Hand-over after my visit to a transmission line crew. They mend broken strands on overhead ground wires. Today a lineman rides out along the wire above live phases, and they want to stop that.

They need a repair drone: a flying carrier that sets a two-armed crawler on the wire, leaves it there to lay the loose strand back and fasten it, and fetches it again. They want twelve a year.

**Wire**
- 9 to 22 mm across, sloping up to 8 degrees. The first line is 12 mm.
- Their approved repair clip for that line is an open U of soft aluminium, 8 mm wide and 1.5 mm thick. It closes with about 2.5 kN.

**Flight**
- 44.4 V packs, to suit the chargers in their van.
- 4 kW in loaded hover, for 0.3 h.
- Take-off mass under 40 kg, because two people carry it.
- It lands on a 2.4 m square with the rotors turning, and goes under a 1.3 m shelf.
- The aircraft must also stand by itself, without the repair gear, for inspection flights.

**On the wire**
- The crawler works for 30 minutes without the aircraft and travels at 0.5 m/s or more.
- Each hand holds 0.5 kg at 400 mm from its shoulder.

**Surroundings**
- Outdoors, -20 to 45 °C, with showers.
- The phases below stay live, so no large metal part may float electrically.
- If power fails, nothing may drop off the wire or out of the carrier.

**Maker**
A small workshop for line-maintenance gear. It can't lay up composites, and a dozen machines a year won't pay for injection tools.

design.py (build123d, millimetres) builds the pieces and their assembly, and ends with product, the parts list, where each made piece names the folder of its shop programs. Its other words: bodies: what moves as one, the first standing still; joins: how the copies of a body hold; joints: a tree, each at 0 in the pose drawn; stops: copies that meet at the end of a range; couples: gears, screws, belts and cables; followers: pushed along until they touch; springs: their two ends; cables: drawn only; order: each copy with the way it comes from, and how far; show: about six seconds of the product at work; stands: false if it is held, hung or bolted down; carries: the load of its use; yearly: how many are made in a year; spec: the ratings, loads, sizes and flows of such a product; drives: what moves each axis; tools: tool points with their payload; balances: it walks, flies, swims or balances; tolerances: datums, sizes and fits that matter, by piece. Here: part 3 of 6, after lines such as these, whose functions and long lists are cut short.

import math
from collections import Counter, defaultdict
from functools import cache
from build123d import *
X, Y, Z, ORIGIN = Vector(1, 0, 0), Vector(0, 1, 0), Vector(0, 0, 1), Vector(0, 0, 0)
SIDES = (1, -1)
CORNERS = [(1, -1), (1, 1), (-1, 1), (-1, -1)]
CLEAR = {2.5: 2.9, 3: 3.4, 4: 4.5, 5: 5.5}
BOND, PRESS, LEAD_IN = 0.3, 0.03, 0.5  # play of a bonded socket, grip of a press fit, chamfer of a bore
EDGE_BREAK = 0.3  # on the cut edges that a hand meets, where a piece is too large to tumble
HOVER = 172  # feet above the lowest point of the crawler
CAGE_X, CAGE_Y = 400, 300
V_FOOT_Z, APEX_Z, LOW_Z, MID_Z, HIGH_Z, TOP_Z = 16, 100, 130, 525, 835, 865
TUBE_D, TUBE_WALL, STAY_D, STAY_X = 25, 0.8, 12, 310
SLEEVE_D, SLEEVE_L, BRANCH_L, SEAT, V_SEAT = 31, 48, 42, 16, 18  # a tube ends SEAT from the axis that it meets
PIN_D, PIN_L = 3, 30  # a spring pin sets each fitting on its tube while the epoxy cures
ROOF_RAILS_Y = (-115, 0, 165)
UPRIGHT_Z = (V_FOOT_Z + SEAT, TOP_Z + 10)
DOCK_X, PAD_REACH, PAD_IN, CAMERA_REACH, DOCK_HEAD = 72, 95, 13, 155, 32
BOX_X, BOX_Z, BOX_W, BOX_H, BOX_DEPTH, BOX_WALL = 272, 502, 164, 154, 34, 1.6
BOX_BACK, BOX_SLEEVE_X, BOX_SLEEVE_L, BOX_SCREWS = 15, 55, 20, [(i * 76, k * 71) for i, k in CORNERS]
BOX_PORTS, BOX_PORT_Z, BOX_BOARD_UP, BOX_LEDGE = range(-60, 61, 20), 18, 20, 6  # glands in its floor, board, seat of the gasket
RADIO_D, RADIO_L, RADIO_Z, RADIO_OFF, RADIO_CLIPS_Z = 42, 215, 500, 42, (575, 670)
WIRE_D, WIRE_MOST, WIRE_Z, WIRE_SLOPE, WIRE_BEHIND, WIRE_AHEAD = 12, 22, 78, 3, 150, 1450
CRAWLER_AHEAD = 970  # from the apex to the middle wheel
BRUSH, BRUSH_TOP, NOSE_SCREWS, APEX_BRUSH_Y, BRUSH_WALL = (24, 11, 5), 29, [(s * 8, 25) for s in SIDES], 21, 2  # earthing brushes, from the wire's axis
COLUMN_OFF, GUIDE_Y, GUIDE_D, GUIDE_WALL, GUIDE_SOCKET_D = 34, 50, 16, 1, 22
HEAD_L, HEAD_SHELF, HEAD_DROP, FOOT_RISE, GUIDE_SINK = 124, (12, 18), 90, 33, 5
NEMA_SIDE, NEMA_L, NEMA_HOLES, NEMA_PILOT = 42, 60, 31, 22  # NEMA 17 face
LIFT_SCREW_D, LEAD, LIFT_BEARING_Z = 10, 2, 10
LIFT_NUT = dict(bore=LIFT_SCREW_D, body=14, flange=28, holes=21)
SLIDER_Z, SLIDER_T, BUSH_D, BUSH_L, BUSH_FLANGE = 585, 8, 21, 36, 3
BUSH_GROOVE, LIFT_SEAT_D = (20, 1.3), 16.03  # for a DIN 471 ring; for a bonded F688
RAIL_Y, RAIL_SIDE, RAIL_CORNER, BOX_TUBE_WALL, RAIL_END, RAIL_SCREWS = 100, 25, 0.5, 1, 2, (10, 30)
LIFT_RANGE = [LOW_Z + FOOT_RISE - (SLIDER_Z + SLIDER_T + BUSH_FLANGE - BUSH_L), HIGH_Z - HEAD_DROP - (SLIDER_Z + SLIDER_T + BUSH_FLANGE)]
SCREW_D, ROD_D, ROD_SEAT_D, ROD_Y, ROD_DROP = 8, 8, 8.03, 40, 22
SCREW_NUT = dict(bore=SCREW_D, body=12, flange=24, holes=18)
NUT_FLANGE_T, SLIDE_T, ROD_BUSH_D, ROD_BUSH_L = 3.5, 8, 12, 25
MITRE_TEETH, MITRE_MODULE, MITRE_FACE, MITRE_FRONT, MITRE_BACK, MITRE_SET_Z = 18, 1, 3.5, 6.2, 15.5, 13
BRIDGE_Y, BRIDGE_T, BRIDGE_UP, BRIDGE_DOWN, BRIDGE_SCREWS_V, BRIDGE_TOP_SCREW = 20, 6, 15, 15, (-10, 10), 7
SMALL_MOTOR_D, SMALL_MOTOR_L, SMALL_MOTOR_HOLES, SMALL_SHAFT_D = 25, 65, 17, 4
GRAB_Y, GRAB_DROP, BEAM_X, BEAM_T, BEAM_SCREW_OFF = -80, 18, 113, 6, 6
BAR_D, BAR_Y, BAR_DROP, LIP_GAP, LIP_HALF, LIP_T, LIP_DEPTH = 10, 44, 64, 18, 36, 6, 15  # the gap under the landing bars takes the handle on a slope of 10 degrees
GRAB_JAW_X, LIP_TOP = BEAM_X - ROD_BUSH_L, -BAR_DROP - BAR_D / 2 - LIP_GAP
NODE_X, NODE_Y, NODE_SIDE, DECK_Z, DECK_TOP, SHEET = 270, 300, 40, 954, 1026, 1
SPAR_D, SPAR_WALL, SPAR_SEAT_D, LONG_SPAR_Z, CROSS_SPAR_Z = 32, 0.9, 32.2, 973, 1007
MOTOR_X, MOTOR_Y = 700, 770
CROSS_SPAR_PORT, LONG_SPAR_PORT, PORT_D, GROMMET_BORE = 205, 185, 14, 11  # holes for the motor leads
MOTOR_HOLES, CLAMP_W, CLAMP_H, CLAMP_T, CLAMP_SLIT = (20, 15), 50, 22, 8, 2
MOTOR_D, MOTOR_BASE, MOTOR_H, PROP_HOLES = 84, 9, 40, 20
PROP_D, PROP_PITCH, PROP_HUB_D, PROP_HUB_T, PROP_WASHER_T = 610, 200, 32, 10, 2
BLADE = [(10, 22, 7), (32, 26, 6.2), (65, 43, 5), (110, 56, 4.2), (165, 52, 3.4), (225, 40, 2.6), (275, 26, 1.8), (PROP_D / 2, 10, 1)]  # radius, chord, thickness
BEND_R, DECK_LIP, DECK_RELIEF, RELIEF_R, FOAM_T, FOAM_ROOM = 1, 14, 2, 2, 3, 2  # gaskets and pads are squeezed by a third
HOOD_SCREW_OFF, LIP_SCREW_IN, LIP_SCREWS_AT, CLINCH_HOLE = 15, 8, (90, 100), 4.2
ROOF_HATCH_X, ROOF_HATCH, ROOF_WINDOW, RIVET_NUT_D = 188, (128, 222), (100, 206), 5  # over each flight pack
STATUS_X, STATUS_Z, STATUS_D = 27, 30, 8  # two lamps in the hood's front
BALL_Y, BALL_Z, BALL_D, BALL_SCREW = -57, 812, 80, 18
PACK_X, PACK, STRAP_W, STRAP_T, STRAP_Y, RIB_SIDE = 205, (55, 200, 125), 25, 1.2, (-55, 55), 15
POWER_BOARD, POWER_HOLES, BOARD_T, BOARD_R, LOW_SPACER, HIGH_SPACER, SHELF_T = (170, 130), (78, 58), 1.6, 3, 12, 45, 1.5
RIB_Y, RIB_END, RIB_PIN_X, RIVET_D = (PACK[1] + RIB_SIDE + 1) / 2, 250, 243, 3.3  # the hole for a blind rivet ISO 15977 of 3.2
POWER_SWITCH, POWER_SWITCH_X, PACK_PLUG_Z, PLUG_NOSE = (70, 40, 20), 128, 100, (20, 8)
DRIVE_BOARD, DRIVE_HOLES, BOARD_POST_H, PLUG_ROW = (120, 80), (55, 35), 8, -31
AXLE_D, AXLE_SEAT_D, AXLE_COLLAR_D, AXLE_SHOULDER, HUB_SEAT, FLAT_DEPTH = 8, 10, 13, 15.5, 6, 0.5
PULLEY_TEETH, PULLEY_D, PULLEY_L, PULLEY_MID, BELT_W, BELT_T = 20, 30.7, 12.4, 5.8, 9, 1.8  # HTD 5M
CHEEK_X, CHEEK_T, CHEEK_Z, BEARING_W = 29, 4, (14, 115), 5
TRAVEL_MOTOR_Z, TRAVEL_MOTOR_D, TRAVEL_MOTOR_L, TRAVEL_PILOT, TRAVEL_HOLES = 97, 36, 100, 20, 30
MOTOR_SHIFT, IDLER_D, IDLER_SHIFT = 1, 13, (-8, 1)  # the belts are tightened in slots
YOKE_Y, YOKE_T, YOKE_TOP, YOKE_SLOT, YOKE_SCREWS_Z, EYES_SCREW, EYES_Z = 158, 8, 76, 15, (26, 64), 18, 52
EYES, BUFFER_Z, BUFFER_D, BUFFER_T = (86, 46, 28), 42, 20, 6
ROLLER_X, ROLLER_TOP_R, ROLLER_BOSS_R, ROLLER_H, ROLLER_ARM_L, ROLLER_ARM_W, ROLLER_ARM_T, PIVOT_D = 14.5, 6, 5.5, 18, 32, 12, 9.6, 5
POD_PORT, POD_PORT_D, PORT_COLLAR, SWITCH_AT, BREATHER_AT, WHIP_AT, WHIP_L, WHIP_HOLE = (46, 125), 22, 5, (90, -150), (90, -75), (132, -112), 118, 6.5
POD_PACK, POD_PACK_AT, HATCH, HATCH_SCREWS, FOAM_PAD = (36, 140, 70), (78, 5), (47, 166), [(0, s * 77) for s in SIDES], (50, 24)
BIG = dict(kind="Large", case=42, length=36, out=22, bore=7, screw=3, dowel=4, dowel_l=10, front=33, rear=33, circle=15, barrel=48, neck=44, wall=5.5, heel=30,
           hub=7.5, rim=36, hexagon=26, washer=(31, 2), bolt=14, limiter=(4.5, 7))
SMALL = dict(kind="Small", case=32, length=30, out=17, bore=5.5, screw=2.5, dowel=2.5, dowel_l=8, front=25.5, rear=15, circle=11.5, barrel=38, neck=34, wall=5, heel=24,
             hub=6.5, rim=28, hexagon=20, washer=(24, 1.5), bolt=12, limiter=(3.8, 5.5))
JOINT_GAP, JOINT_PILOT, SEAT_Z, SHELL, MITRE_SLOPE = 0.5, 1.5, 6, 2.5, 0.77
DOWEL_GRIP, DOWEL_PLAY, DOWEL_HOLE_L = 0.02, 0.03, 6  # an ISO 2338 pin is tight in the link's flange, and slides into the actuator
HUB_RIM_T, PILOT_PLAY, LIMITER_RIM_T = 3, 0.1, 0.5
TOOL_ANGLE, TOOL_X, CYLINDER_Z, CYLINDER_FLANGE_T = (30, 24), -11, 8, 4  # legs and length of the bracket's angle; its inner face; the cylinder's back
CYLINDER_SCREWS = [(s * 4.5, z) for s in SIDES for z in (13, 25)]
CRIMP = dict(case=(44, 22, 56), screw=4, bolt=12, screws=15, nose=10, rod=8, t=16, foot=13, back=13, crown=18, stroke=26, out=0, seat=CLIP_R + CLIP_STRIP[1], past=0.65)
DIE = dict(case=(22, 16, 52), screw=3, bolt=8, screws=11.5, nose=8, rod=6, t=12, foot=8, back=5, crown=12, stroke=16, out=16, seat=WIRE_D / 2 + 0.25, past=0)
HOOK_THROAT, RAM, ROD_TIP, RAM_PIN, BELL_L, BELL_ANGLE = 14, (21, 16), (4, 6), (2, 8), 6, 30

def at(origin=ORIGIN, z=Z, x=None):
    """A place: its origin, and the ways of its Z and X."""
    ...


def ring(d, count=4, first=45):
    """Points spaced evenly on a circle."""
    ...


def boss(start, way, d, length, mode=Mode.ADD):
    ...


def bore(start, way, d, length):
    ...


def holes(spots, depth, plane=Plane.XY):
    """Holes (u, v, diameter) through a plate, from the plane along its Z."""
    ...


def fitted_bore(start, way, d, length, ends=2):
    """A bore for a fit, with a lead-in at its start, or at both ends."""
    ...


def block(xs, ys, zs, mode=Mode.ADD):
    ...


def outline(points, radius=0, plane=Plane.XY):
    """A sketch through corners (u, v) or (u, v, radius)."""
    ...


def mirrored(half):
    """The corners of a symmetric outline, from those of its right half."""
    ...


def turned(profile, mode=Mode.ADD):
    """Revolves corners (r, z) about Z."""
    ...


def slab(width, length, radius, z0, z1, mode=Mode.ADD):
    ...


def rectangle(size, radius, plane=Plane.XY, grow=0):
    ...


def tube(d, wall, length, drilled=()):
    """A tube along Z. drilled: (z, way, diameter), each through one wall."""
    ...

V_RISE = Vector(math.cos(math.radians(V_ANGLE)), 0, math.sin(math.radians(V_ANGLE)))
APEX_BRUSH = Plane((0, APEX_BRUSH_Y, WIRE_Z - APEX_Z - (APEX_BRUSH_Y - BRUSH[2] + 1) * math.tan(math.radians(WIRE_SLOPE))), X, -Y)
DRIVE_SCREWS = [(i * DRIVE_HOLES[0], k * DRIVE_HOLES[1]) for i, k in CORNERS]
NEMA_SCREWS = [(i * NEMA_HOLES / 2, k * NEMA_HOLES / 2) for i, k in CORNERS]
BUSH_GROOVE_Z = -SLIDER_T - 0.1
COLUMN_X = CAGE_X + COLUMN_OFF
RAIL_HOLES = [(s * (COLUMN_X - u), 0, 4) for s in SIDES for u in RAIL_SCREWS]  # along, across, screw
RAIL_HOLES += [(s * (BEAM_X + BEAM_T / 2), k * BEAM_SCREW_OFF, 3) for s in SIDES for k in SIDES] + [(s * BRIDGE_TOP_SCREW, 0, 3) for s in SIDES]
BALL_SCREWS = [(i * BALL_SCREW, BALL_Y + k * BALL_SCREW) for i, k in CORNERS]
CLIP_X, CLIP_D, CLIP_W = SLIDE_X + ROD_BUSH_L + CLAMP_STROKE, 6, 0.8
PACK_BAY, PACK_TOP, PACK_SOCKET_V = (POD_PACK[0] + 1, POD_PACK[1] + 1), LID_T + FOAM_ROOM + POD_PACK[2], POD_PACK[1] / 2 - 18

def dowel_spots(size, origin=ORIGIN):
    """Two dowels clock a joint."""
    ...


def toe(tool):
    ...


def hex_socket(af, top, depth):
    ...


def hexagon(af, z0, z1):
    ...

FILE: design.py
@cache
def make_screw(kind, d, length):
    """Cap (ISO 4762), button (ISO 7380), countersunk (ISO 10642), set (ISO 4026) and tapping screws."""
    r, head = d / 2, {2.2: 2.1, 2.5: 2.25, 2.9: 2.75, 3: 2.75, 4: 3.5, 5: 4.25}[d]
    shank = [(0, -length), (r * 0.78, -length), (r, -length + d * 0.12)]
    profile, top = {
        "Cap": ([*shank, (r, 0), (head, 0), (head, d * 0.9), (head - d * 0.1, d), (0, d)], d),
        "Button": ([*shank, (r, 0), (d * 0.95, 0), (d * 0.95, d * 0.08), (d * 0.75, d * 0.35), (d * 0.4, d * 0.55), (0, d * 0.55)], d * 0.55),
        "Countersunk": ([*shank, (r, -d * 0.62), (d * 1.12, 0), (0, 0)], 0),
        "Set": ([*shank, (r, 0), (0, 0)], 0),
        "Tapping": ([(0, -length), (r * 0.2, -length), (r, -length + d * 0.8), (r, 0), (head, 0), (head, d * 0.48), (head * 0.65, d * 0.83), (0, d * 0.83)], d * 0.83)}[kind]
    with BuildPart() as part:
        turned(profile)
        hex_socket(d * (0.8 if kind == "Cap" else 0.55), top, d * 0.45)
    return part.part


@cache
def make_hexagon_screw(length):
    """ISO 4017, M3."""
    d, af, head = 3, 5.5, 2
    with BuildPart() as part:
        hexagon(af, 0, head)
        turned([(0, -length), (d / 2 - EDGE_BREAK, -length), (d / 2, EDGE_BREAK - length), (d / 2, 0), (0, 0)])
    return part.part


@cache
def make_lock_nut():
    d, af, flats, height = 4, 7, 3.2, 5
    with BuildPart() as part:
        hexagon(af, 0, flats)
        turned([(0, flats), (af * 0.47, flats), (af * 0.4, height), (0, height)])
        bore(ORIGIN, Z, d, height)
    return part.part


@cache
def make_panel_nut(d, af):
    with BuildPart() as part:
        hexagon(af, 0, 3)
        bore(ORIGIN, Z, d, 3)
    return part.part


@cache
def make_insert(d, length):
    with BuildPart() as part:
        turned([(d / 2, 0), (d / 2 + 0.5, 0), (d / 2 + 0.5, -length), (d / 2, -length)])
    return part.part


@cache
def make_spacer(length, stud):
    with BuildPart() as part:
        hexagon(5.5, 0, length)
        bore((0, 0, length), -Z, 3, 8 if stud else length)
        if stud:
            boss(ORIGIN, -Z, 3, stud)
    return part.part


@cache
def make_shoulder_screw(length, thread):
    with BuildPart() as part:
        turned([(0, -thread), (2, -thread), (2, 0), (PIVOT_D / 2, 0), (PIVOT_D / 2, length), (4, length), (4, length + 3), (0, length + 3)])
        hex_socket(2.5, length + 3, 2)
    return part.part


@cache
def make_e_clip():
    with BuildPart() as part:
        turned([(3, 0), (6, 0), (6, 0.7), (3, 0.7)])
        extrude(outline([(0, -2.6), (7, -2.6), (7, 2.6), (0, 2.6)]), 0.7, mode=Mode.SUBTRACT)
    return part.part


@cache
def make_inner_ring(d):
    return tube(d + 2.6, 1.3, BEARING_W)


@cache
def make_outer_ring(d, outer):
    """With the balls, the shields and a flange 1 thick at z = 0."""
    with BuildPart() as part:
        turned([(d / 2 + 1.35, 0.3), (outer / 2 - 1, 0.3), (outer / 2 - 1, 0), (outer / 2 + 1, 0), (outer / 2 + 1, 1), (outer / 2, 1), (outer / 2, BEARING_W),
                (outer / 2 - 1, BEARING_W), (outer / 2 - 1, BEARING_W - 0.3), (d / 2 + 1.35, BEARING_W - 0.3)])
    return part.part


@cache
def make_rubber_pad():
    with BuildPart() as part:
        turned([(0, 0), (BUFFER_D / 2, 0), (BUFFER_D * 0.42, -BUFFER_T), (0, -BUFFER_T)])
    return part.part


@cache
def make_foam_pad():
    with BuildPart() as part:
        slab(*FOAM_PAD, 2, 0, FOAM_T)
    return part.part


@cache
def make_pack_strap():
    """Goes round a flight pack and through two slots in the floor; its buckle is not drawn"""
    loop = lambda t: outline(mirrored([(PACK[0] / 2 + t, -SHEET - t, t), (PACK[0] / 2 + t, PACK[2] + t, 4 + t)]), plane=Plane.XZ)
    with BuildPart() as part:
        extrude(loop(STRAP_T), STRAP_W / 2, both=True)
        extrude(loop(0), STRAP_W, both=True, mode=Mode.SUBTRACT)
    return part.part


@cache
def make_clinch_nut():
    with BuildPart() as part:
        turned([(1.5, -0.9), (CLINCH_HOLE / 2, -0.9), (CLINCH_HOLE / 2, 0), (3.15, 0), (3.15, 1.5), (1.5, 1.5)])
    return part.part


@cache
def make_hood_spacer():
    return tube(6, 1.4, FOAM_ROOM)


@cache
def make_bush_ring():
    with BuildPart() as part:
        turned([(BUSH_GROOVE[0] / 2, 0), (13, 0), (13, -1.2), (BUSH_GROOVE[0] / 2, -1.2)])
        block((0, 14), (-1.5, 1.5), (0, -1.2), Mode.SUBTRACT)
    return part.part


@cache
def make_dowel(d, length):
    r, tip = d / 2, d / 10
    with BuildPart() as part:
        turned([(0, 0), (r - tip, 0), (r, tip), (r, length - tip), (r - tip, length), (0, length)])
    return part.part


@cache
def make_cable_saddle():
    """Sticks on by its face at z = 0; the cables run along X."""
    with BuildPart() as part:
        block((-5, 5), (-7, 7), (0, 9))
        block((-5, 5), (-5, 5), (2, 7.5), Mode.SUBTRACT)
        block((-5, 5), (-1.5, 1.5), (7, 9), Mode.SUBTRACT)
    return part.part


@cache
def make_grommet(inner, outer):
    """As it lies in a tube's wall between two radii; the tube runs along Z, the hole along X."""
    with BuildPart() as part:
        boss(ORIGIN, X, PORT_D + 3, outer + 2)
        bore(-Z * PORT_D, Z, 2 * outer, 2 * PORT_D)
        boss(ORIGIN, X, PORT_D, outer + 2)
        Cylinder(outer + 1, 2 * PORT_D, rotation=(0, 0, 180), mode=Mode.INTERSECT)
        Cylinder(inner - 1, 2 * PORT_D, rotation=(0, 0, 180), mode=Mode.SUBTRACT)
        bore(ORIGIN, X, GROMMET_BORE, outer + 2)
    return part.part


@cache
def make_spring_pin(d, length):
    r, end = d / 2, length / 2
    with BuildPart() as part:
        turned([(0.6 * r, -end), (0.85 * r, -end), (r, 0.5 - end), (r, end - 0.5), (0.85 * r, end), (0.6 * r, end)])
    return part.part


@cache
def make_blind_rivet():
    """As set, it fills its hole; its upset end is not drawn"""
    r = RIVET_D / 2
    with BuildPart() as part:
        turned([(0.9, -5), (r, -5), (r, 0), (2 * r, 0), (2 * r, 0.3), (r, 1), (0.9, 1)])
    return part.part


@cache
def make_rivet_nut():
    """Its head sets the squeeze of the hatch's gasket."""
    r = RIVET_NUT_D / 2
    with BuildPart() as part:
        turned([(1.5, -7), (r, -7), (r, 0), (r + 1.3, 0), (r + 1.3, FOAM_ROOM), (1.5, FOAM_ROOM)])
    return part.part


@cache
def make_thumb_screw():
    with BuildPart() as part:
        turned([(0, -8), (1.5, -8), (1.5, 0), (3.5, 0), (3.5, 5), (6, 5), (6, 7.5), (0, 7.5)])
    return part.part


@cache
def make_limiter(big, length):
    """A flanged steel sleeve that takes a screw's clamp force through nylon; its top lies at z = 0."""
    size = BIG if big else SMALL
    hole, (r, rim) = size["screw"] / 2 + 0.15, (d / 2 for d in size["limiter"])
    with BuildPart() as part:
        turned([(hole, -length), (r, -length), (r, -LIMITER_RIM_T), (rim, -LIMITER_RIM_T), (rim, 0), (hole, 0)])
    return part.part


@cache
def make_liner(big):
    """Keeps the bus off the edges of a hub and its washer."""
    size = BIG if big else SMALL
    return tube(size["bore"], 0.5, size["hub"] + size["washer"][1] + 1 - JOINT_PILOT)


@cache
def make_earthing_brush():
    """The wire runs along Z through the origin; the fibres are drawn as short as it presses them."""
    width, height, t = BRUSH
    with BuildPart() as part:
        block((-width / 2, width / 2), (BRUSH_TOP - height, BRUSH_TOP), (0, t))
        block((-width / 4, width / 4), (WIRE_D / 2, BRUSH_TOP - height), (1, t - 1))
        holes([(u, v, 3) for u, v in NOSE_SCREWS], t)
    return part.part


IDLER_FROM = CHEEK_X - AXLE_SHOULDER - PULLEY_MID - BELT_W / 2 - 0.5


@cache
def make_idler_stud():
    end = IDLER_FROM + BELT_W + 1.05
    with BuildPart() as part:
        turned([(0, -10), (2, -10), (2, 0), (5, 0), (5, IDLER_FROM - 0.05), (3, IDLER_FROM - 0.05), (3, end), (5, end), (5, end + 1), (0, end + 1)])
        hex_socket(3, end + 1, 3)
    return part.part


@cache
def make_idler_roller():
    return tube(IDLER_D, IDLER_D / 2 - 3.03, BELT_W + 1)


@cache
def make_cable_gland():
    with BuildPart() as part:
        turned([(0, -8), (6, -8), (6, 5.5), (8.35, 5.5), (8.35, 16), (7.95, 17.1), (6, 22), (0, 22)])
        hexagon(15, 0, 3.5)
        bore((0, 0, -8), Z, 6.6, 30)
    return part.part


MOTOR_SCREWS = [(i * MOTOR_HOLES[0], k * MOTOR_HOLES[1]) for i, k in CORNERS]


@cache
def make_rotor_stator():
    """Foot, bearing tube and twelve wound teeth of an outrunner."""
    r = MOTOR_D / 2 - 4.5
    with BuildPart() as part:
        turned([(7, 0), (r - 5, 0), (r + 3, MOTOR_BASE - 3), (r + 3, MOTOR_BASE), (14, MOTOR_BASE), (14, 31), (5.05, 31), (5.05, 4), (7, 4)])
        with BuildSketch(Plane.XY.offset(MOTOR_BASE + 5)):
            Circle(r)
            Circle(r - 2.5, mode=Mode.SUBTRACT)
            with PolarLocations(r - 1, 12, 15):
                Rectangle(5, 2.5, mode=Mode.SUBTRACT)
            with PolarLocations(r / 2 + 5.5, 12):
                Rectangle(r - 15, 6.5)
        extrude(amount=14)
        for u, v in MOTOR_SCREWS:
            bore((u, v, 0), Z, 4, MOTOR_BASE)
        for u, v in ring(52, first=0):
            bore((u, v, 0), Z, 11, MOTOR_BASE)
    return part.part


@cache
def make_rotor_bell():
    r, roof = MOTOR_D / 2, MOTOR_H - 4
    with BuildPart() as part:
        turned([(0, 1), (6.5, 1), (6.5, 3.95), (5, 3.95), (5, 31.05), (8, 31.05), (8, roof - 3), (r - 4, roof - 3), (r - 4, MOTOR_BASE + 1.5), (r, MOTOR_BASE + 1.5), (r, roof - 4), (r - 6, roof),
                (PROP_HUB_D / 2, roof), (PROP_HUB_D / 2, MOTOR_H), (5, MOTOR_H), (5, MOTOR_H + 7), (0, MOTOR_H + 7)])
        for u, v in ring(54, 6, 30):
            bore((u, v, roof - 4), Z, 15, 5)
        for s in SIDES:
            bore((s * PROP_HOLES / 2, 0, MOTOR_H), -Z, 3, 7)
    return part.part


@cache
def make_propeller(hand):
    """Thrust toward +Z when it turns counter-clockwise (hand 1) or clockwise (hand -1), seen from above."""
    with BuildPart() as blade:
        for r, chord, thick in BLADE:
            angle = hand * math.radians(min(math.degrees(math.atan2(PROP_PITCH, 2 * math.pi * r)), (r - 10) * 0.4))
            with BuildSketch(Plane((r, 0, 0), (0, math.cos(angle), math.sin(angle)), X)):
                with BuildLine():
                    for crown in (0.65, -0.35):
                        ThreePointArc((chord / 2, 0), (0, thick * crown), (-chord / 2, 0))
                make_face()
        loft()
    with BuildPart() as part:
        Cylinder(PROP_HUB_D / 2, PROP_HUB_T, rotation=(0, 0, 90))
        for angle in (0, 180):
            add(blade.part, rotation=(0, 0, angle))
        for u, d in ((0, 10.05), (PROP_HOLES / 2, CLEAR[3]), (-PROP_HOLES / 2, CLEAR[3])):
            bore((u, 0, -PROP_HUB_T), Z, d, 2 * PROP_HUB_T)
    return part.part


@cache
def make_unit(size, screw=0, fins=0):
    """A cased electronic unit; screw: where its two threads lie underneath."""
    with BuildPart() as part:
        slab(*size[:2], 3, 0, size[2])
        for k in range(fins):
            v = (k + 1) * size[1] / (fins + 1) - size[1] / 2
            block((-size[0] / 2 + 6, size[0] / 2 - 6), (v - 1.2, v + 1.2), (size[2] - 3, size[2]), Mode.SUBTRACT)
        for s in SIDES if screw else ():
            bore((s * screw, 0, 0), Z, 3, 6.5)
    return part.part


def pack(size, socket, way):
    """A battery pack with its socket sunk in one face."""
    with BuildPart() as part:
        Box(*size, align=(Align.CENTER, Align.CENTER, Align.MIN))
        fillet(part.edges().filter_by(Axis.Y), 4)
        fitted_bore(socket, way, *PLUG_NOSE, ends=1)
    return part.part


@cache
def make_flight_pack():
    return pack(PACK, (-PACK[0] / 2, 0, PACK_PLUG_Z), X)


@cache
def make_crawler_pack():
    """Plugs itself in as it goes up into the bay, and is drawn out by the tab under it."""
    with BuildPart() as part:
        add(pack(POD_PACK, (0, PACK_SOCKET_V, POD_PACK[2]), -Z))
        extrude(outline([(-14, 0), (-14, -1.5), (14, -1.5), (14, -0.7), (-10, -0.7), (-10, 0)], plane=Plane.XZ), 7, both=True)
    return part.part


@cache
def make_pack_plug():
    with BuildPart() as part:
        slab(26, 34, 4, 0, 14)
        boss(ORIGIN, -Z, *PLUG_NOSE)
    return part.part


@cache
def make_pack_socket():
    r, length = PLUG_NOSE[0] / 2 - 0.1, PLUG_NOSE[1] - 0.5
    with BuildPart() as part:
        turned([(0, -10), (8, -10), (8, 0), (r, 0), (r, length - 1.5), (r - 1.5, length), (0, length)])
    return part.part

@cache
def make_satellite_antenna():
    with BuildPart() as part:
        turned([(0, 0), (22, 0), (22, 15, 6), (0, 15)])
    return part.part


@cache
def make_ball_camera():
    """Hangs from its foot at z = 0; the lens looks down."""
    drop, r = BALL_Z - DECK_Z + SHEET, BALL_D / 2
    with BuildPart() as part:
        turned([(0, 0), (32, 0), (32, -8), (20, -16), (17, drop + r + 16), (r - 2, drop + r - 6, 8), (r - 2, drop + 8), (0, drop + 8)])
        with Locations((0, 0, drop)):
            Sphere(r)
        bore((0, 0, drop - r), Z, 26, 4)
        for u, v in BALL_SCREWS:
            bore((u, v - BALL_Y, 0), -Z, 3, 6.5)
    return part.part


@cache
def make_wire_camera():
    with BuildPart() as part:
        slab(24, 24, 3, 0, 12)
        boss((0, 0, 12), Z, 14, 9)
    return part.part


@cache
def make_stereo_camera():
    with BuildPart() as part:
        slab(*EYES[:2], 10, 0, EYES[2])
        for s in SIDES:
            boss((s * 29, 0, EYES[2]), Z, 20, 2)
            bore((s * 29, 0, EYES[2] + 2), -Z, 15, 3)
            bore((s * EYES_SCREW, 0, 0), Z, 3, 6.5)
    return part.part


@cache
def make_radio():
    r = RADIO_D / 2
    with BuildPart() as part:
        turned([(0, 0), (r, 0, 4), (r, RADIO_L, 14), (0, RADIO_L)])
    return part.part


@cache
def make_whip():
    with BuildPart() as part:
        turned([(0, -9), (3, -9), (3, 0), (6, 0), (6, 16), (4, 22), (3.5, WHIP_L, 2), (0, WHIP_L)])
    return part.part


@cache
def make_stop_switch():
    with BuildPart() as part:
        turned([(0, -26), (6, -26), (6, -12), (8, -12), (8, 0), (10, 0), (10, 3), (6, 3), (6, 7), (12, 7), (12, 13, 3), (0, 13)])
    return part.part


@cache
def make_navigation_lamp():
    with BuildPart() as part:
        turned([(0, -16), (6, -16), (6, -10), (8, -10), (8, 0), (11, 0), (11, 3), (9.5, 3), (9.5, 11, 7), (0, 11)])
    return part.part


@cache
def make_front_camera():
    with BuildPart() as part:
        turned([(0, -14), (8, -14), (8, 0), (10, 0), (10, 7, 2), (5, 7), (4, 5), (0, 5)])
    return part.part


@cache
def make_breather():
    with BuildPart() as part:
        turned([(5, -8), (8, -8), (8, 0), (10, 0), (10, 7, 2), (0, 7), (0, 4), (5, 4)])
        for way in (X, -X, Y, -Y):
            bore((0, 0, 2.5), way, 2, 10)
    return part.part


@cache
def make_status_lamp():
    r = STATUS_D / 2
    with BuildPart() as part:
        turned([(0, -12), (r, -12), (r, 0.3), (r + 2, 0.3), (r + 2, 2), (r, 2), (r, 6, 3), (0, 6)])
    return part.part


@cache
def make_lift_stator():
    with BuildPart() as part:
        slab(NEMA_SIDE, NEMA_SIDE, 5, 0, NEMA_L)
        boss(ORIGIN, -Z, NEMA_PILOT, 2)
        bore((0, 0, -2), Z, LIFT_SCREW_D + 0.1, 44)
        bore((0, 0, 5), Z, 26.5, 30.1)
        for u, v in NEMA_SCREWS:
            bore((u, v, 0), Z, 3, 6)
    return part.part


LIFT_SCREW_L = HIGH_Z + HEAD_SHELF[1] - LOW_Z - LIFT_BEARING_Z - BEARING_W - 2


@cache
def make_lift_screw():
    r = LIFT_SCREW_D / 2
    with BuildPart() as part:
        turned([(0, -LIFT_SCREW_L - 8), (3.5, -LIFT_SCREW_L - 8), (4, -LIFT_SCREW_L - 7.5), (4, -LIFT_SCREW_L), (r, -LIFT_SCREW_L), (r, 5.05), (13, 5.05), (13, 35.05), (r, 35.05), (r, 41), (0, 41)])
    return part.part


def flange_nut(size):
    """Its body points to +Z from the flange's face."""
    with BuildPart() as part:
        boss(ORIGIN, -Z, size["flange"], NUT_FLANGE_T)
        boss(ORIGIN, Z, size["body"], SLIDE_T)
        bore((0, 0, -NUT_FLANGE_T), Z, size["bore"], 20)
        for s in SIDES:
            bore((s * size["holes"] / 2, 0, 0), -Z, CLEAR[3], NUT_FLANGE_T)
    return part.part


@cache
def make_lift_nut():
    return flange_nut(LIFT_NUT)


@cache
def make_screw_nut():
    return flange_nut(SCREW_NUT)


BEARING_FACE, GRAB_SHOULDER, CLAMP_SCREW_END = CHEEK_X - 1.1, BEAM_X - 1.1, CLIP_X - 2


@cache
def make_two_way_screw(clamp):
    """Along Z: right-hand thread toward +Z, left-hand toward -Z, and a collar that the mitre gear bears on."""
    r, end = SCREW_D / 2, CLAMP_SCREW_END if clamp else GRAB_SHOULDER
    with BuildPart() as part:
        boss((0, 0, -end), Z, SCREW_D, 2 * end)
        boss((0, 0, -MITRE_FRONT), Z, 10, MITRE_FRONT + (BEARING_FACE if clamp else 2))
        if not clamp:
            boss((0, 0, -end - 6), Z, 6, 2 * end + 12)
        block((r - FLAT_DEPTH, r + 1), (-r, r), (-MITRE_SET_Z - 2, -MITRE_SET_Z + 2), Mode.SUBTRACT)
    return part.part


@cache
def make_grab_rod():
    with BuildPart() as part:
        Cylinder(ROD_D / 2, 2 * (BEAM_X + BEAM_T))
        chamfer(part.edges().filter_by(GeomType.CIRCLE), LEAD_IN)
    return part.part


@cache
def make_rod_bush():
    """With the oversize that holds it in an H7 seat."""
    r, inner = ROD_BUSH_D / 2 + 0.02, ROD_D / 2 + 0.03
    with BuildPart() as part:
        turned([(inner, 0), (r - 0.3, 0), (r, LEAD_IN), (r, ROD_BUSH_L), (inner, ROD_BUSH_L)])
    return part.part


@cache
def make_mitre_gear(shaft):
    """Apex at the origin, back toward +Z; a gap lies half a pitch from +X."""
    pitch_r, lean, pressure = MITRE_TEETH * MITRE_MODULE / 2, math.sqrt(0.5), math.radians(20)
    back_r = pitch_r / lean
    toe = 1 - MITRE_FACE / back_r
    heel = lambda rho, k=1: (k * rho * lean, k * (pitch_r + (back_r - rho) * lean))
    involute = lambda a: math.tan(a) - a
    tip, root, base = back_r + MITRE_MODULE, back_r - 1.25 * MITRE_MODULE, back_r * math.cos(pressure)
    flank = []
    for rho in (root, base, back_r - 0.35, back_r, back_r + 0.5, tip + 0.1):
        half = ((math.pi * MITRE_MODULE / 4 + 0.05) / back_r - involute(pressure) + involute(math.acos(min(base / rho, 1)))) / lean
        r, z = heel(rho)
        flank.append((r / z * math.cos(half), r / z * math.sin(half)))
    with BuildPart() as gap:
        loft([outline([(u * z, v * z) for u, v in flank] + [(u * z, -v * z) for u, v in reversed(flank)], plane=Plane.XY.offset(z)) for z in (5, 10.2)], ruled=True)
    with BuildPart() as part:
        turned([(shaft / 2, MITRE_FRONT), (heel(tip, toe)[0] - MITRE_FRONT + heel(tip, toe)[1], MITRE_FRONT), heel(tip, toe), heel(tip), heel(root - 0.2), (heel(root - 0.2)[0], MITRE_BACK), (shaft / 2, MITRE_BACK)])
        with PolarLocations(0, MITRE_TEETH, 180 / MITRE_TEETH):
            add(gap.part, mode=Mode.SUBTRACT)
        bore((0, 0, MITRE_SET_Z), X, 3, pitch_r)
    return part.part


def gearmotor_case(d, length, pilot, shaft, screws):
    """Face at z = 0, body toward -Z: gearbox, motor, encoder."""
    r = d / 2
    with BuildPart() as part:
        turned([(0, 2), (pilot / 2, 2), (pilot / 2, 0), (r, 0), (r, -length * 0.35), (r - 0.6, -length * 0.35), (r - 0.6, -length * 0.82), (r - 0.2, -length * 0.82), (r - 0.2, -length, 1.5), (0, -length)])
        bore((0, 0, 2), -Z, shaft + 0.06, 12)
        bore((0, 0, -10), -Z, shaft + 4.2, 4.1)
        for u, v in screws:
            bore((u, v, 0), -Z, 3, 7)
    return part.part


SMALL_MOTOR_SCREWS = [(s * SMALL_MOTOR_HOLES / 2, 0) for s in SIDES]


@cache
def make_small_motor():
    return gearmotor_case(SMALL_MOTOR_D, SMALL_MOTOR_L, 7, SMALL_SHAFT_D, SMALL_MOTOR_SCREWS)


@cache
def make_travel_motor():
    return gearmotor_case(TRAVEL_MOTOR_D, TRAVEL_MOTOR_L, TRAVEL_PILOT, AXLE_D, ring(TRAVEL_HOLES))


@cache
def make_motor_shaft(d, length):
    with BuildPart() as part:
        boss((0, 0, -10.05), Z, d, length + 10.05)
        boss((0, 0, -10.05), -Z, d + 4, 4)
        block((d / 2 - FLAT_DEPTH, d), (-d, d), (4, length), Mode.SUBTRACT)
    return part.part


@cache
def make_pulley(flanged):
    """Each belt has one pulley with flanges, and one without, which slides into it."""
    r = PULLEY_D / 2
    flange = r + 2.2 if flanged else r - 2.5
    with BuildPart() as part:
        turned([(AXLE_D / 2, 0), (flange, 0), (flange, 1), (r, 1), (r, 10.6), (flange, 10.6), (flange, 11.6), (5.25, 11.6), (5.25, PULLEY_L), (AXLE_D / 2, PULLEY_L)])
        with BuildSketch(Plane.XY.offset(1)):
            with PolarLocations(r - 0.5, PULLEY_TEETH):
                Circle(1.6)
        extrude(amount=9.6, mode=Mode.SUBTRACT)
        bore((0, 0, PULLEY_MID), X, 3, r)
    return part.part


@cache
def make_belt(centres):
    with BuildPart() as part:
        with BuildSketch():
            with Locations((centres / 2, 0)):
                SlotCenterToCenter(centres, PULLEY_D + 2 * BELT_T)
                SlotCenterToCenter(centres, PULLEY_D, mode=Mode.SUBTRACT)
        extrude(amount=BELT_W / 2, both=True)
    return part.part


def output_z(size):
    """From an actuator's back to the face of its output."""
    return size["length"] + size["wall"] + JOINT_GAP + JOINT_PILOT


@cache
def make_actuator_case(big):
    size = BIG if big else SMALL
    r, out, hole, length = size["case"] / 2, size["out"] / 2, size["bore"] / 2, size["length"]
    with BuildPart() as part:
        turned([(hole, 0), (r - LEAD_IN, 0), (r, LEAD_IN), (r, length - LEAD_IN), (r - LEAD_IN, length), (out + 0.05, length), (out + 0.05, length - 8),
                (out + 2, length - 8), (out + 2, length - 14), (hole, length - 14)])
        for u, v in ring(size["front"]):
            bore((u, v, length), -Z, size["screw"], 7)
        for u, v in ring(size["rear"], first=0):
            bore((u, v, 0), Z, 3, 8)
    return part.part


@cache
def make_actuator_output(big):
    size = BIG if big else SMALL
    out, hole, length, top = size["out"] / 2, size["bore"] / 2, size["length"], output_z(size)
    with BuildPart() as part:
        turned([(hole, length - 13.95), (out + 1.95, length - 13.95), (out + 1.95, length - 8.05), (out, length - 8.05), (out, top - LEAD_IN), (out - LEAD_IN, top), (hole, top)])
        for u, v in ring(size["circle"]):
            bore((u, v, top), -Z, size["screw"], 8)
        for spot in dowel_spots(size, Z * top):
            fitted_bore(spot, -Z, size["dowel"] + DOWEL_PLAY, DOWEL_HOLE_L, ends=1)
    return part.part


@cache
def make_cylinder_case(crimp):
    """Its flange lies at z = 0, and the rod leaves toward +Z."""
    tool = CRIMP if crimp else DIE
    depth, width, length = tool["case"]
    with BuildPart() as part:
        extrude(rectangle((depth, width), 1.5, Plane((TOOL_X + depth / 2, 0, 0))), -length)
        slab(tool["t"], 2 * toe(tool), 2, -CYLINDER_FLANGE_T, 0)
        boss(ORIGIN, Z, tool["nose"] - 0.05, tool["foot"] - 1)
        bore(Z * tool["foot"], -Z, tool["rod"] + 0.06, tool["foot"] + 2)
        bore(-Z * 2, -Z, tool["rod"] + 2.06, tool["stroke"] + 15)
        for s in SIDES:
            bore((0, s * tool["screws"], 0), -Z, CLEAR[tool["screw"]], CYLINDER_FLANGE_T)
        for y, z in CYLINDER_SCREWS:
            bore((TOOL_X, y, z - CYLINDER_Z - length), X, 3, 6)
    return part.part


@cache
def make_cylinder_rod(crimp):
    """With its nut; it doesn't turn. The moving jaw stands on its shoulder at z = 0."""
    tool = CRIMP if crimp else DIE
    r, tip, nut = tool["rod"] / 2, ROD_TIP[0] / 2 - 0.02, -tool["foot"] - tool["stroke"] - 3.5
    with BuildPart() as part:
        turned([(0, nut - 14), (r + 1, nut - 14), (r + 1, nut), (r, nut), (r, 0), (tip, 0), (tip, ROD_TIP[1] - 1), (tip - LEAD_IN, ROD_TIP[1] - LEAD_IN), (0, ROD_TIP[1] - LEAD_IN)])
        bore((-r, 0, ROD_TIP[1] / 2), X, RAM_PIN[0], 2 * r)
    return part.part


@cache
def make_ground_wire():
    with BuildPart() as part:
        boss((0, WIRE_BEHIND, 0), -Y, WIRE_D, WIRE_BEHIND + WIRE_AHEAD)
    return part.part


# Where each copy sits, what it moves with, and when it is put in

places, bodies, fasteners = defaultdict(list), defaultdict(list, carrier=[]), {}
joins, groups, joints, couples, followers, stops, drives, springs, cables, tools = ([] for _ in range(10))
STANDARD = {"Cap": "ISO4762 M", "Button": "ISO7380 M", "Countersunk": "ISO10642 M", "Hexagon": "ISO4017 M", "Set": "ISO4026 M", "Tapping": "TAPPING "}
CARRIER = Pos(0, 0, HOVER)
WIRE = CARRIER * Pos(0, CAGE_Y, WIRE_Z) * Rot(-WIRE_SLOPE, 0, 0)
CRAWLER = WIRE * Pos(0, -CRAWLER_AHEAD, 0)


def point(frame, p=ORIGIN):
    return [round(v, 4) for v in (frame * Pos(Vector(p))).position]


def way_of(frame, way=Z):
    return [round(v, 7) for v in (frame * Pos(Vector(way))).position - frame.position]


class Group:
    """A sub-assembly, laid out in a frame of its own."""

    def __init__(self, name, frame=CARRIER, body="carrier"):
        self.name, self.frame, self.body, self.steps = name, frame, body, []

    def part(self, name, body=None):
        return Group(f"{self.name}: {name}", self.frame, body or self.body)

    def place(self, piece, where, body=None, **held):
        places[piece].append(self.frame * where)
        copy = f"{piece}-{len(places[piece])}"
        bodies[body or self.body].append(copy)
        joins.extend([copy, other, how] for how, others in held.items() for other in others)
        return copy

    def step(self, copies, way=Z, travel=60, **more):
        self.steps.append({"put": copies, **(more or {"from": way_of(self.frame, way), "travel": travel})})

    def put(self, piece, where, way=Z, travel=60, body=None, **held):
        copy = self.place(piece, where, body, **held)
        self.step([copy], way, travel)
        return copy

    def add(self, group, way=Z, travel=60):
        groups.append({"group": group.name, "steps": group.steps})
        self.step(["@" + group.name], way, travel)

    def screws(self, kind, d, length, frame, spots, z=0, way=Z, body=None, sunk=0, lock="thread lock"):
        """Screws whose heads bear at height z of the frame, and look along way; sunk: how deep they lie in the work."""
        piece = f"{kind} screw {'' if kind == 'Tapping' else 'M'}{d}x{length}" + ("" if kind == "Tapping" else f", {lock}")
        fasteners[piece] = {"bought": f"{STANDARD[kind]}{d}x{length}", "finish": "stainless steel"}
        copies = [self.place(piece, frame * at((u, v, z), way), body) for u, v in spots]
        self.step(copies, way_of(frame, way), length + sunk + 2)
        return copies

    def inserts(self, size, frame, spots, host, way=Z):
        self.step([self.place(f"Insert {size}", frame * at((u, v, 0), way), press=[host]) for u, v in spots], way_of(frame, way), 14)

    def pin(self, spot, way, host):
        """A spring pin through a fitting and its tube."""
        self.put("Fitting pin", at(spot, way), way, PIN_L + 5, press=[host])

    def fitting(self, piece, where, way, travel, pin, hosts):
        """A fitting that slides along the first of its hosts, and is pinned and bonded there."""
        copy = self.put(piece, where, way, travel, glue=hosts)
        self.pin(where.position, pin, hosts[0])
        return copy

    def through_wall(self, piece, nut, where, wall, travel=40):
        """A fitting that is put in from outside, where its Z looks, and drawn up by a nut."""
        self.put(piece, where, way_of(where), travel)
        self.put(nut, where * at(-Z * wall, -Z, X), way_of(where, -Z), 28)

    def clip(self, spot, along, toward, host):
        return self.place("Cable clip", at(spot, along, toward), glue=[host])

    def joint(self, name, kind, on, where, axis=Z, moves=None, **more):
        frame = self.frame * where
        joints.append({"name": name, "type": kind, "on": on, "moves": moves or name, "at": point(frame), "axis": way_of(frame, axis), **more})

    def bearing(self, size, where, seat, body, how="press"):
        """A flanged bearing, put in from its flange's side."""
        rings = [self.place(f"Bearing {size} outer ring", where, **{how: [seat]}), self.place(f"Bearing {size} inner ring", where, body)]
        self.step(rings, way_of(where, -Z), 12)
        return rings[1]


def lead(d, frame, body, points, finish="black rubber", sweep=None):
    """A cable from corner to corner, each rounded over the sweep; a corner on another body is (frame, body, point)."""
    stations = [p if isinstance(p[0], Location) else (frame, body, p) for p in (tuple(p) for p in points)]
    path = [Vector(point(f, p)) for f, _, p in stations]
    runs = [b - a for a, b in zip(path, path[1:])]
    through = [(stations[0][1], path[0], runs[0])]
    for k, (before, after) in enumerate(zip(runs, runs[1:]), 1):
        room = min(sweep or 8 * d, before.length / (1 + (k > 1)), after.length / (1 + (k < len(runs) - 1)))
        through += [(stations[k][1], path[k] - before.normalized() * room, before), (stations[k][1], path[k] + after.normalized() * room, after)]
    through.append((stations[-1][1], path[-1], runs[-1]))
    kept = [p for k, p in enumerate(through) if k in (0, len(through) - 1) or min((p[1] - through[n][1]).length for n in (k - 1, -1)) > 1]
    cables.append({"d": d, "finish": finish, "through": [[on, [round(v, 1) for v in p], [round(v, 3) for v in way.normalized()]] for on, p, way in kept]})


HERE = Location()
carrier = Group("carrier")


def side_frame(s):
    """One side of the cage, with its lift column."""
    side, out, column = "right" if s > 0 else "left", X * s, at((s * COLUMN_X, 0, 0), Z, X * s)
    g = Group(f"{side} side frame")
    low = g.put("Side rail", at((s * CAGE_X, SEAT - CAGE_Y, LOW_Z), Y, Z))
    foot = g.fitting("Lift foot", at((s * CAGE_X, 0, LOW_Z), Z, out), Y, CAGE_Y + HEAD_L, -Z, [low])
    rotor = f"{side} lift screw"
    inner = g.bearing("F688", column * at((0, 0, LOW_Z + LIFT_BEARING_Z + BEARING_W + 1), -Z), foot, rotor, "glue")
    guides = [g.put("Lift guide", column * Pos(0, k * GUIDE_Y, LOW_Z - GUIDE_SINK), glue=[foot]) for k in SIDES]

    slider, plate_at = g.part("slider", "lift"), column * Pos(0, 0, SLIDER_Z)
    plate = slider.put("Lift slider", plate_at)
    bushes = [slider.put("Lift bush", plate_at * Pos(0, k * GUIDE_Y, SLIDER_T), press=[plate]) for k in SIDES]
    for k, bush in zip(SIDES, bushes):
        slider.step([slider.place("Bush ring", plate_at * Pos(0, k * GUIDE_Y, SLIDER_T + BUSH_GROOVE_Z), snap=[bush])], in_place="opened")
    nut = slider.put("Lift nut", plate_at * Rot(0, 0, 90), -Z)
    slider.screws("Cap", 3, 10, plate_at, [(0, k * LIFT_NUT["holes"] / 2) for k in SIDES], -NUT_FLANGE_T, -Z)
    g.add(slider, Z, 320)

    top = g.part("head")
    high = top.put("Side rail", at((s * CAGE_X, SEAT - CAGE_Y, HIGH_Z), Y, Z))
    head = top.fitting("Lift head", at((s * CAGE_X, 0, HIGH_Z), Z, out), Y, CAGE_Y + HEAD_L, -Z, [high, *guides])
    roof = [top.fitting("Tee", at((s * CAGE_X, y, HIGH_Z), Y, -out), Y * math.copysign(1, y), CAGE_Y, -Z, [high]) if y else head for y in ROOF_RAILS_Y]
    top.step([top.clip((s * CAGE_X, CAGE_Y - 80, HIGH_Z), Y, Z, high)], Y, 90)
    g.add(top, Z, HEAD_DROP + 20)

    motor_at = column * Pos(0, 0, HIGH_Z + HEAD_SHELF[1])
    motor = [g.place("Lift motor stator", motor_at), g.place("Lift motor screw", motor_at, rotor, press=[inner])]
    g.step(motor, Z, LIFT_SCREW_L + 20)
    g.screws("Cap", 3, 10, motor_at, NEMA_SCREWS, HEAD_SHELF[0] - HEAD_SHELF[1], -Z)
    g.joint(rotor, "hinge", "carrier", motor_at)
    couples.append({"follows": rotor, "drive": "lift", "ratio": -360 / LEAD, "between": [motor[1], nut]})
    if s > 0:
        g.joint("lift", "slide", "carrier", plate_at, range=LIFT_RANGE)
        stops.extend({"joint": "lift", "at": end, "between": [bushes[0], other]} for end, other in zip(LIFT_RANGE, (foot, head)))
        drives.append({"joint": "lift", "by": motor, "rated": 400, "peak": 600, "speed": 30})  # two motors in step, 0.25 N m each at 900 rpm; only the right one is listed

    ends = {"roof": roof}
    for k in SIDES:
        u, spot = g.part("rear upright" if k > 0 else "front upright"), Vector(s * CAGE_X, k * CAGE_Y, 0)
        upright = u.put("Upright", at(spot + Z * UPRIGHT_Z[0]))
        mid = u.fitting("Tee", at(spot + Z * MID_Z, Z, -out), Z, 400, Y, [upright])
        u.fitting("Tee", at(spot + Z * LOW_Z, Z, Y * -k), -Z, 150, X, [upright, low])
        if k > 0:
            eyes = [(600, Y), (780, Y)] + [(630, -X - Y), (760, -X - Y)] * (s > 0)
            holders = [u.place("Radio clip", at(spot + Z * z, Z, -Y), glue=[upright]) for z in RADIO_CLIPS_Z * (s > 0)]
            u.step(holders + [u.clip(spot + Z * z, Z, toward, upright) for z, toward in eyes], Z, 340)
            if holders:
                u.put("Cage radio", at(spot + Vector(0, -RADIO_OFF, RADIO_Z)), Z, 300, glue=holders)
        corner = u.put("Top corner left" if k == s else "Top corner right", at(spot + Z * TOP_Z, Z, -out), Z, 90, glue=[upright, high])
        if k < 0:
            u.put("Cage foot", at(spot + Z * UPRIGHT_Z[0]), -Z, glue=[upright])
        g.add(u, Y * k)
        ends[k] = {"upright": upright, "mid": mid, "top": corner}
    return g, ends


BOX_AT = at((BOX_X, CAGE_Y - BOX_BACK, BOX_Z), -Y, X)
BOX_BOARD_AT = BOX_AT * Pos(0, BOX_BOARD_UP, BOX_WALL + BOARD_POST_H + 1)


def brush(g, where, way):
    g.put("Earthing brush", where, way, 30)
    g.screws("Button", 3, 6, where, NOSE_SCREWS, -BRUSH_WALL, -Z)


def cage():
    """The cross rails go into the left side frame, the right one closes on them, and the V comes from below."""
    (left, ends_left), (right, ends_right) = side_frame(-1), side_frame(1)
    both = (ends_left, ends_right)
    carrier.add(left)
    rail = lambda g, piece, y, z, ends: g.put(piece, at((SEAT - CAGE_X, y, z), X, Z), X, glue=ends)
    for k in SIDES:
        g = Group("rear top rail" if k > 0 else "front top rail")
        top = rail(g, "Top rail", k * CAGE_Y, TOP_Z, [e[k]["top"] for e in both])
        if k > 0:
            g.step([g.clip((NODE_X - 50, CAGE_Y, TOP_Z), X, Z - Y, top)], X, 190)
        for s in SIDES:
            hanger = g.fitting("Hanger", Pos(s * NODE_X, k * CAGE_Y, TOP_Z), X * s, 160, Y, [top])
            g.inserts("M5", UNDERSIDE, [(s * NODE_X, k * CAGE_Y)], hanger)
        carrier.add(g, X)
        g = Group("rear middle rail" if k > 0 else "front middle rail")
        mid = rail(g, "Rear rail" if k > 0 else "Front rail", k * CAGE_Y, MID_Z, [e[k]["mid"] for e in both])
        if k > 0:
            post_tee = g.fitting("Tee", at((0, CAGE_Y, MID_Z), X, -Z), X, CAGE_X + 30, Y, [mid])
        for s in SIDES:
            where = at((s * DOCK_X, k * CAGE_Y, MID_Z), Z, X * -k)
            arm = g.fitting("Camera arm" if k > 0 else "Pad arm", where, X * s, CAGE_X, Z, [mid])
            if k > 0:
                g.put("Wire camera", where * at((0, CAMERA_REACH, -6), -Z), -Z, glue=[arm])
            else:
                g.put("Rubber pad", where * Pos(-s * PAD_IN, PAD_REACH, -6), -Z, glue=[arm])  # bears on the cover of the lifted crawler
        if k > 0:
            for s, eyes in ((-1, [(-250, Y), (-110, Y)]), (1, [(110, Y), (130, -Y - Z)])):
                g.step([g.clip((x, CAGE_Y, MID_Z), X, toward, mid) for x, toward in eyes], X * s, 300)
            box = g.put("Control box", BOX_AT, X, 220, glue=[mid])
            g.pin((BOX_X - BOX_SLEEVE_X, CAGE_Y, MID_Z), Z, mid)
            for u in BOX_PORTS:
                g.through_wall("Cable gland", "Gland nut", BOX_AT * at((u, -BOX_H / 2, BOX_PORT_Z), -Y, Z), BOX_WALL)
            g.put("Drive board", BOX_BOARD_AT, -Y, 60)
            g.screws("Tapping", 2.9, 9.5, BOX_BOARD_AT, DRIVE_SCREWS, BOARD_T)
            g.put("Box gasket", BOX_AT * Pos(0, 0, BOX_DEPTH - FOAM_ROOM), -Y, 20, glue=[box])
            g.put("Control lid", BOX_AT * Pos(0, 0, BOX_DEPTH), -Y)
            g.screws("Tapping", 2.9, 9.5, BOX_AT, BOX_SCREWS, BOX_DEPTH + 2)
        carrier.add(g, X)

    rail(carrier, "Cross rail", ROOF_RAILS_Y[0], HIGH_Z, [e["roof"][0] for e in both])
    roof, back = Group("roof"), Group("rear roof rail")
    rails = [rail(g, "Roof rail", ROOF_RAILS_Y[n], HIGH_Z, [e["roof"][n] for e in both]) for g, n in ((roof, 1), (back, 2))]
    for s in SIDES:
        tees = [g.fitting("Stay tee", at((s * STAY_X, ROOF_RAILS_Y[n], HIGH_Z), X, way), X * s, 110, Z, [rails[n - 1]]) for g, n, way in ((roof, 1, Y), (back, 2, -Y))]
        roof.put("Roof stay", at((s * STAY_X, SEAT, HIGH_Z), Y), Y, glue=tees)
    roof.add(back, Y)
    carrier.add(roof, X)
    carrier.add(right, X)

    v, top = Group("V"), Vector(0, CAGE_Y, APEX_Z)
    apex = v.put("V apex", at(top))
    brush(v, at(top) * APEX_BRUSH.location, -Z)
    v.put("V post", at(top + Z * SEAT), glue=[apex, post_tee])
    for s, e in zip((-1, 1), both):
        fall = Vector(s * V_RISE.X, 0, -V_RISE.Z)
        bar = v.put("V bar", at(top + fall * V_SEAT, fall), fall, glue=[apex])
        v.put("V elbow", at((s * CAGE_X, CAGE_Y, V_FOOT_Z), Z, X * -s), fall, glue=[bar, e[1]["upright"]])
    carrier.add(v, -Z)
    return apex


# At each of two slides, through a Tr8x2 of 36% efficiency: 0.25 N m at 270 rpm, and 0.55 N m at 120 rpm. The clamp asks 75 N with oiled bushes
SCREW_DRIVES = {"grab": {"rated": 100, "peak": 200, "speed": 9}, "clamp": {"rated": 250, "peak": 400, "speed": 4}}
BRIDGE_AT = at((0, BRIDGE_Y + BRIDGE_T / 2, 0), -Y, X)


def screw_and_gear(g, name, piece, centre):
    """A two-way screw along X with its mitre gear."""
    unit = g.part(f"{name} screw", f"{name} screw")
    screw = unit.put(piece, centre * at(ORIGIN, X, -Y))
    gear = unit.put("Screw mitre gear", centre * at(ORIGIN, -X, -Y), -X, BEAM_X + 20)
    unit.screws("Set", 3, 4, centre * at((-MITRE_SET_Z, 0, 0), -Y), [(0, 0)], SCREW_D / 2 - FLAT_DEPTH + 4)
    unit.joint(f"{name} screw", "hinge", g.body, centre, X)
    return unit, screw, gear


def screw_motor(g, name, piece, centre, gear):
    """The bridge with the gearmotor that turns a two-way screw."""
    unit, rotor, face = g.part(f"{name} motor"), f"{name} motor", centre * BRIDGE_AT
    plate = unit.put(piece, face)
    motor = [unit.place(rotor.capitalize(), face), unit.place(f"{rotor.capitalize()} shaft", face * Rot(0, 0, 90), rotor)]
    unit.step(motor, Y)
    unit.screws("Cap", 3, 8, face, SMALL_MOTOR_SCREWS, BRIDGE_T - 3)
    pinion = unit.put("Motor mitre gear", centre * at(ORIGIN, Y, Z), -Y, body=rotor)
    unit.screws("Set", 3, 6, centre, [(0, MITRE_SET_Z)], SMALL_SHAFT_D / 2 - FLAT_DEPTH + 6, body=rotor)
    unit.joint(rotor, "hinge", g.body, centre, Y)
    couples.append({"follows": rotor, "drive": f"{name} screw", "ratio": 1, "between": [pinion, gear]})
    drives.append({"joint": name, "by": motor, **SCREW_DRIVES[name]})
    return unit, plate


def screw_slide(g, name, piece, s, where, nut_at, screw, limits):
    """One of the two slides that a two-way screw moves apart."""
    body = name if s > 0 else f"{name} opposite"
    unit = g.part(body, body)
    plate = unit.put(piece, where)
    bushes = [unit.put("Rod bush", where * Pos(k * ROD_Y, -ROD_DROP), X * s, press=[plate]) for k in SIDES]
    nut = unit.put("Right-hand nut" if s > 0 else "Left-hand nut", where * nut_at, way_of(where * nut_at, -Z))
    unit.screws("Button", 3, 10, where * nut_at, [(k * SCREW_NUT["holes"] / 2, 0) for k in SIDES], -NUT_FLANGE_T, -Z)
    unit.joint(body, "slide", g.body, where, range=limits)
    couples.append({"follows": f"{name} screw", "drive": name, "ratio": -360 / LEAD, "between": [screw, nut]} if s > 0 else
                   {"follows": body, "drive": f"{name} screw", "ratio": -LEAD / 360, "between": [nut, screw], "left": True})
    return unit, plate, bushes


RAIL_Z = SLIDER_Z + SLIDER_T
GRAB = CARRIER * Pos(0, GRAB_Y, RAIL_Z - GRAB_DROP) * Rot(0, 0, 180)
GRAB_SHUT, SADDLES_X = CHEEK_X - GRAB_JAW_X, {-1: -250, 1: 215}


def carriage():
    for k in SIDES:
        where = Pos(0, k * RAIL_Y, RAIL_Z)
        rail = carrier.put("Carriage rail", where * Pos(0, 0, RAIL_SIDE / 2), X, 2 * COLUMN_X + 60, "lift")
        carrier.put("Cable saddle", where * at(X * SADDLES_X[k], -Z, X if k > 0 else Y), -Z, 30, "lift", glue=[rail])
        carrier.screws("Cap", 4, 8, where, [(u, v) for u, v, d in RAIL_HOLES if d == 4], 1, body="lift", sunk=RAIL_SIDE)
    g = Group("grab", GRAB, "lift")
    unit, screw, gear = screw_and_gear(g, "grab", "Grab screw", HERE)
    g.add(unit)
    motor, plate = screw_motor(g, "grab", "Grab bridge", HERE, gear)
    beams = []
    for s in SIDES:
        unit, jaw_plate, bushes = screw_slide(g, "grab", "Grab jaw", s, at(X * s * GRAB_JAW_X, X * s, Y * s), HERE, screw, [GRAB_SHUT, 0])
        g.add(unit, X * s)
        end = g.part(f"beam {len(beams) + 1}")
        beams.append(end.put("Grab beam", at(X * (s * (BEAM_X + BEAM_T / 2) + BEAM_T / 2), -X, -Y)))
        joins.append([end.bearing("F686", at(X * s * (BEAM_X - 1), X * s), beams[-1], "grab screw"), screw, "press"])
        g.add(end, X * s)
        stops.extend([{"joint": unit.body, "at": 0, "between": [bushes[0], beams[-1]]}, {"joint": unit.body, "at": GRAB_SHUT, "between": [jaw_plate, plate]}])
    for k in SIDES:
        g.put("Grab rod", at((0, k * ROD_Y, -ROD_DROP), X), X, 2 * BEAM_X + 20, glue=beams)
        g.put("Landing bar", at((0, k * BAR_Y, -BAR_DROP), X), X, 2 * BEAM_X + 20, glue=beams)
    carrier.add(g, -Z, 600)
    for k in SIDES:
        carrier.screws("Cap", 3, 8, Pos(0, k * RAIL_Y, RAIL_Z), [(u, v) for u, v, d in RAIL_HOLES if v], 1, body="lift", sunk=RAIL_SIDE)
    groups.append({"group": motor.name, "steps": motor.steps})
    carrier.step(["@" + motor.name], -Y, 400)
    carrier.screws("Cap", 3, 8, Pos(0, -RAIL_Y, RAIL_Z), [(s * BRIDGE_TOP_SCREW, 0) for s in SIDES], 1, body="lift", sunk=RAIL_SIDE)
    carrier.put("Handle sensor", at((0, -RAIL_Y, RAIL_Z - GRAB_DROP - BRIDGE_DOWN), -Z, X), -Z, 80, "lift", glue=[plate])


FLOOR, UNDERSIDE, HOOD_AT = Pos(0, 0, DECK_Z), Pos(0, 0, DECK_Z - SHEET), Pos(0, 0, DECK_TOP + FOAM_ROOM)
POWER_Z = DECK_Z + LOW_SPACER + BOARD_T
SHELF_Z = POWER_Z + HIGH_SPACER + SHELF_T
FLIGHT_CONTROLLER, FLIGHT_RADIO, RECEIVER, SHELF_UNITS_X = (44, 70, 20), (30, 60, 14), (34, 50, 14), 50


def rotor_frame(way, corner, up):
    """On an arm's axis at its motor: Z toward the motor, Y along the arm or against it."""
    spot = Vector(corner[0] * MOTOR_X, corner[1] * NODE_Y, CROSS_SPAR_Z) if way.X else Vector(corner[0] * NODE_X, corner[1] * MOTOR_Y, LONG_SPAR_Z)
    return spot, at(spot, Z * up, way.cross(Z * up))
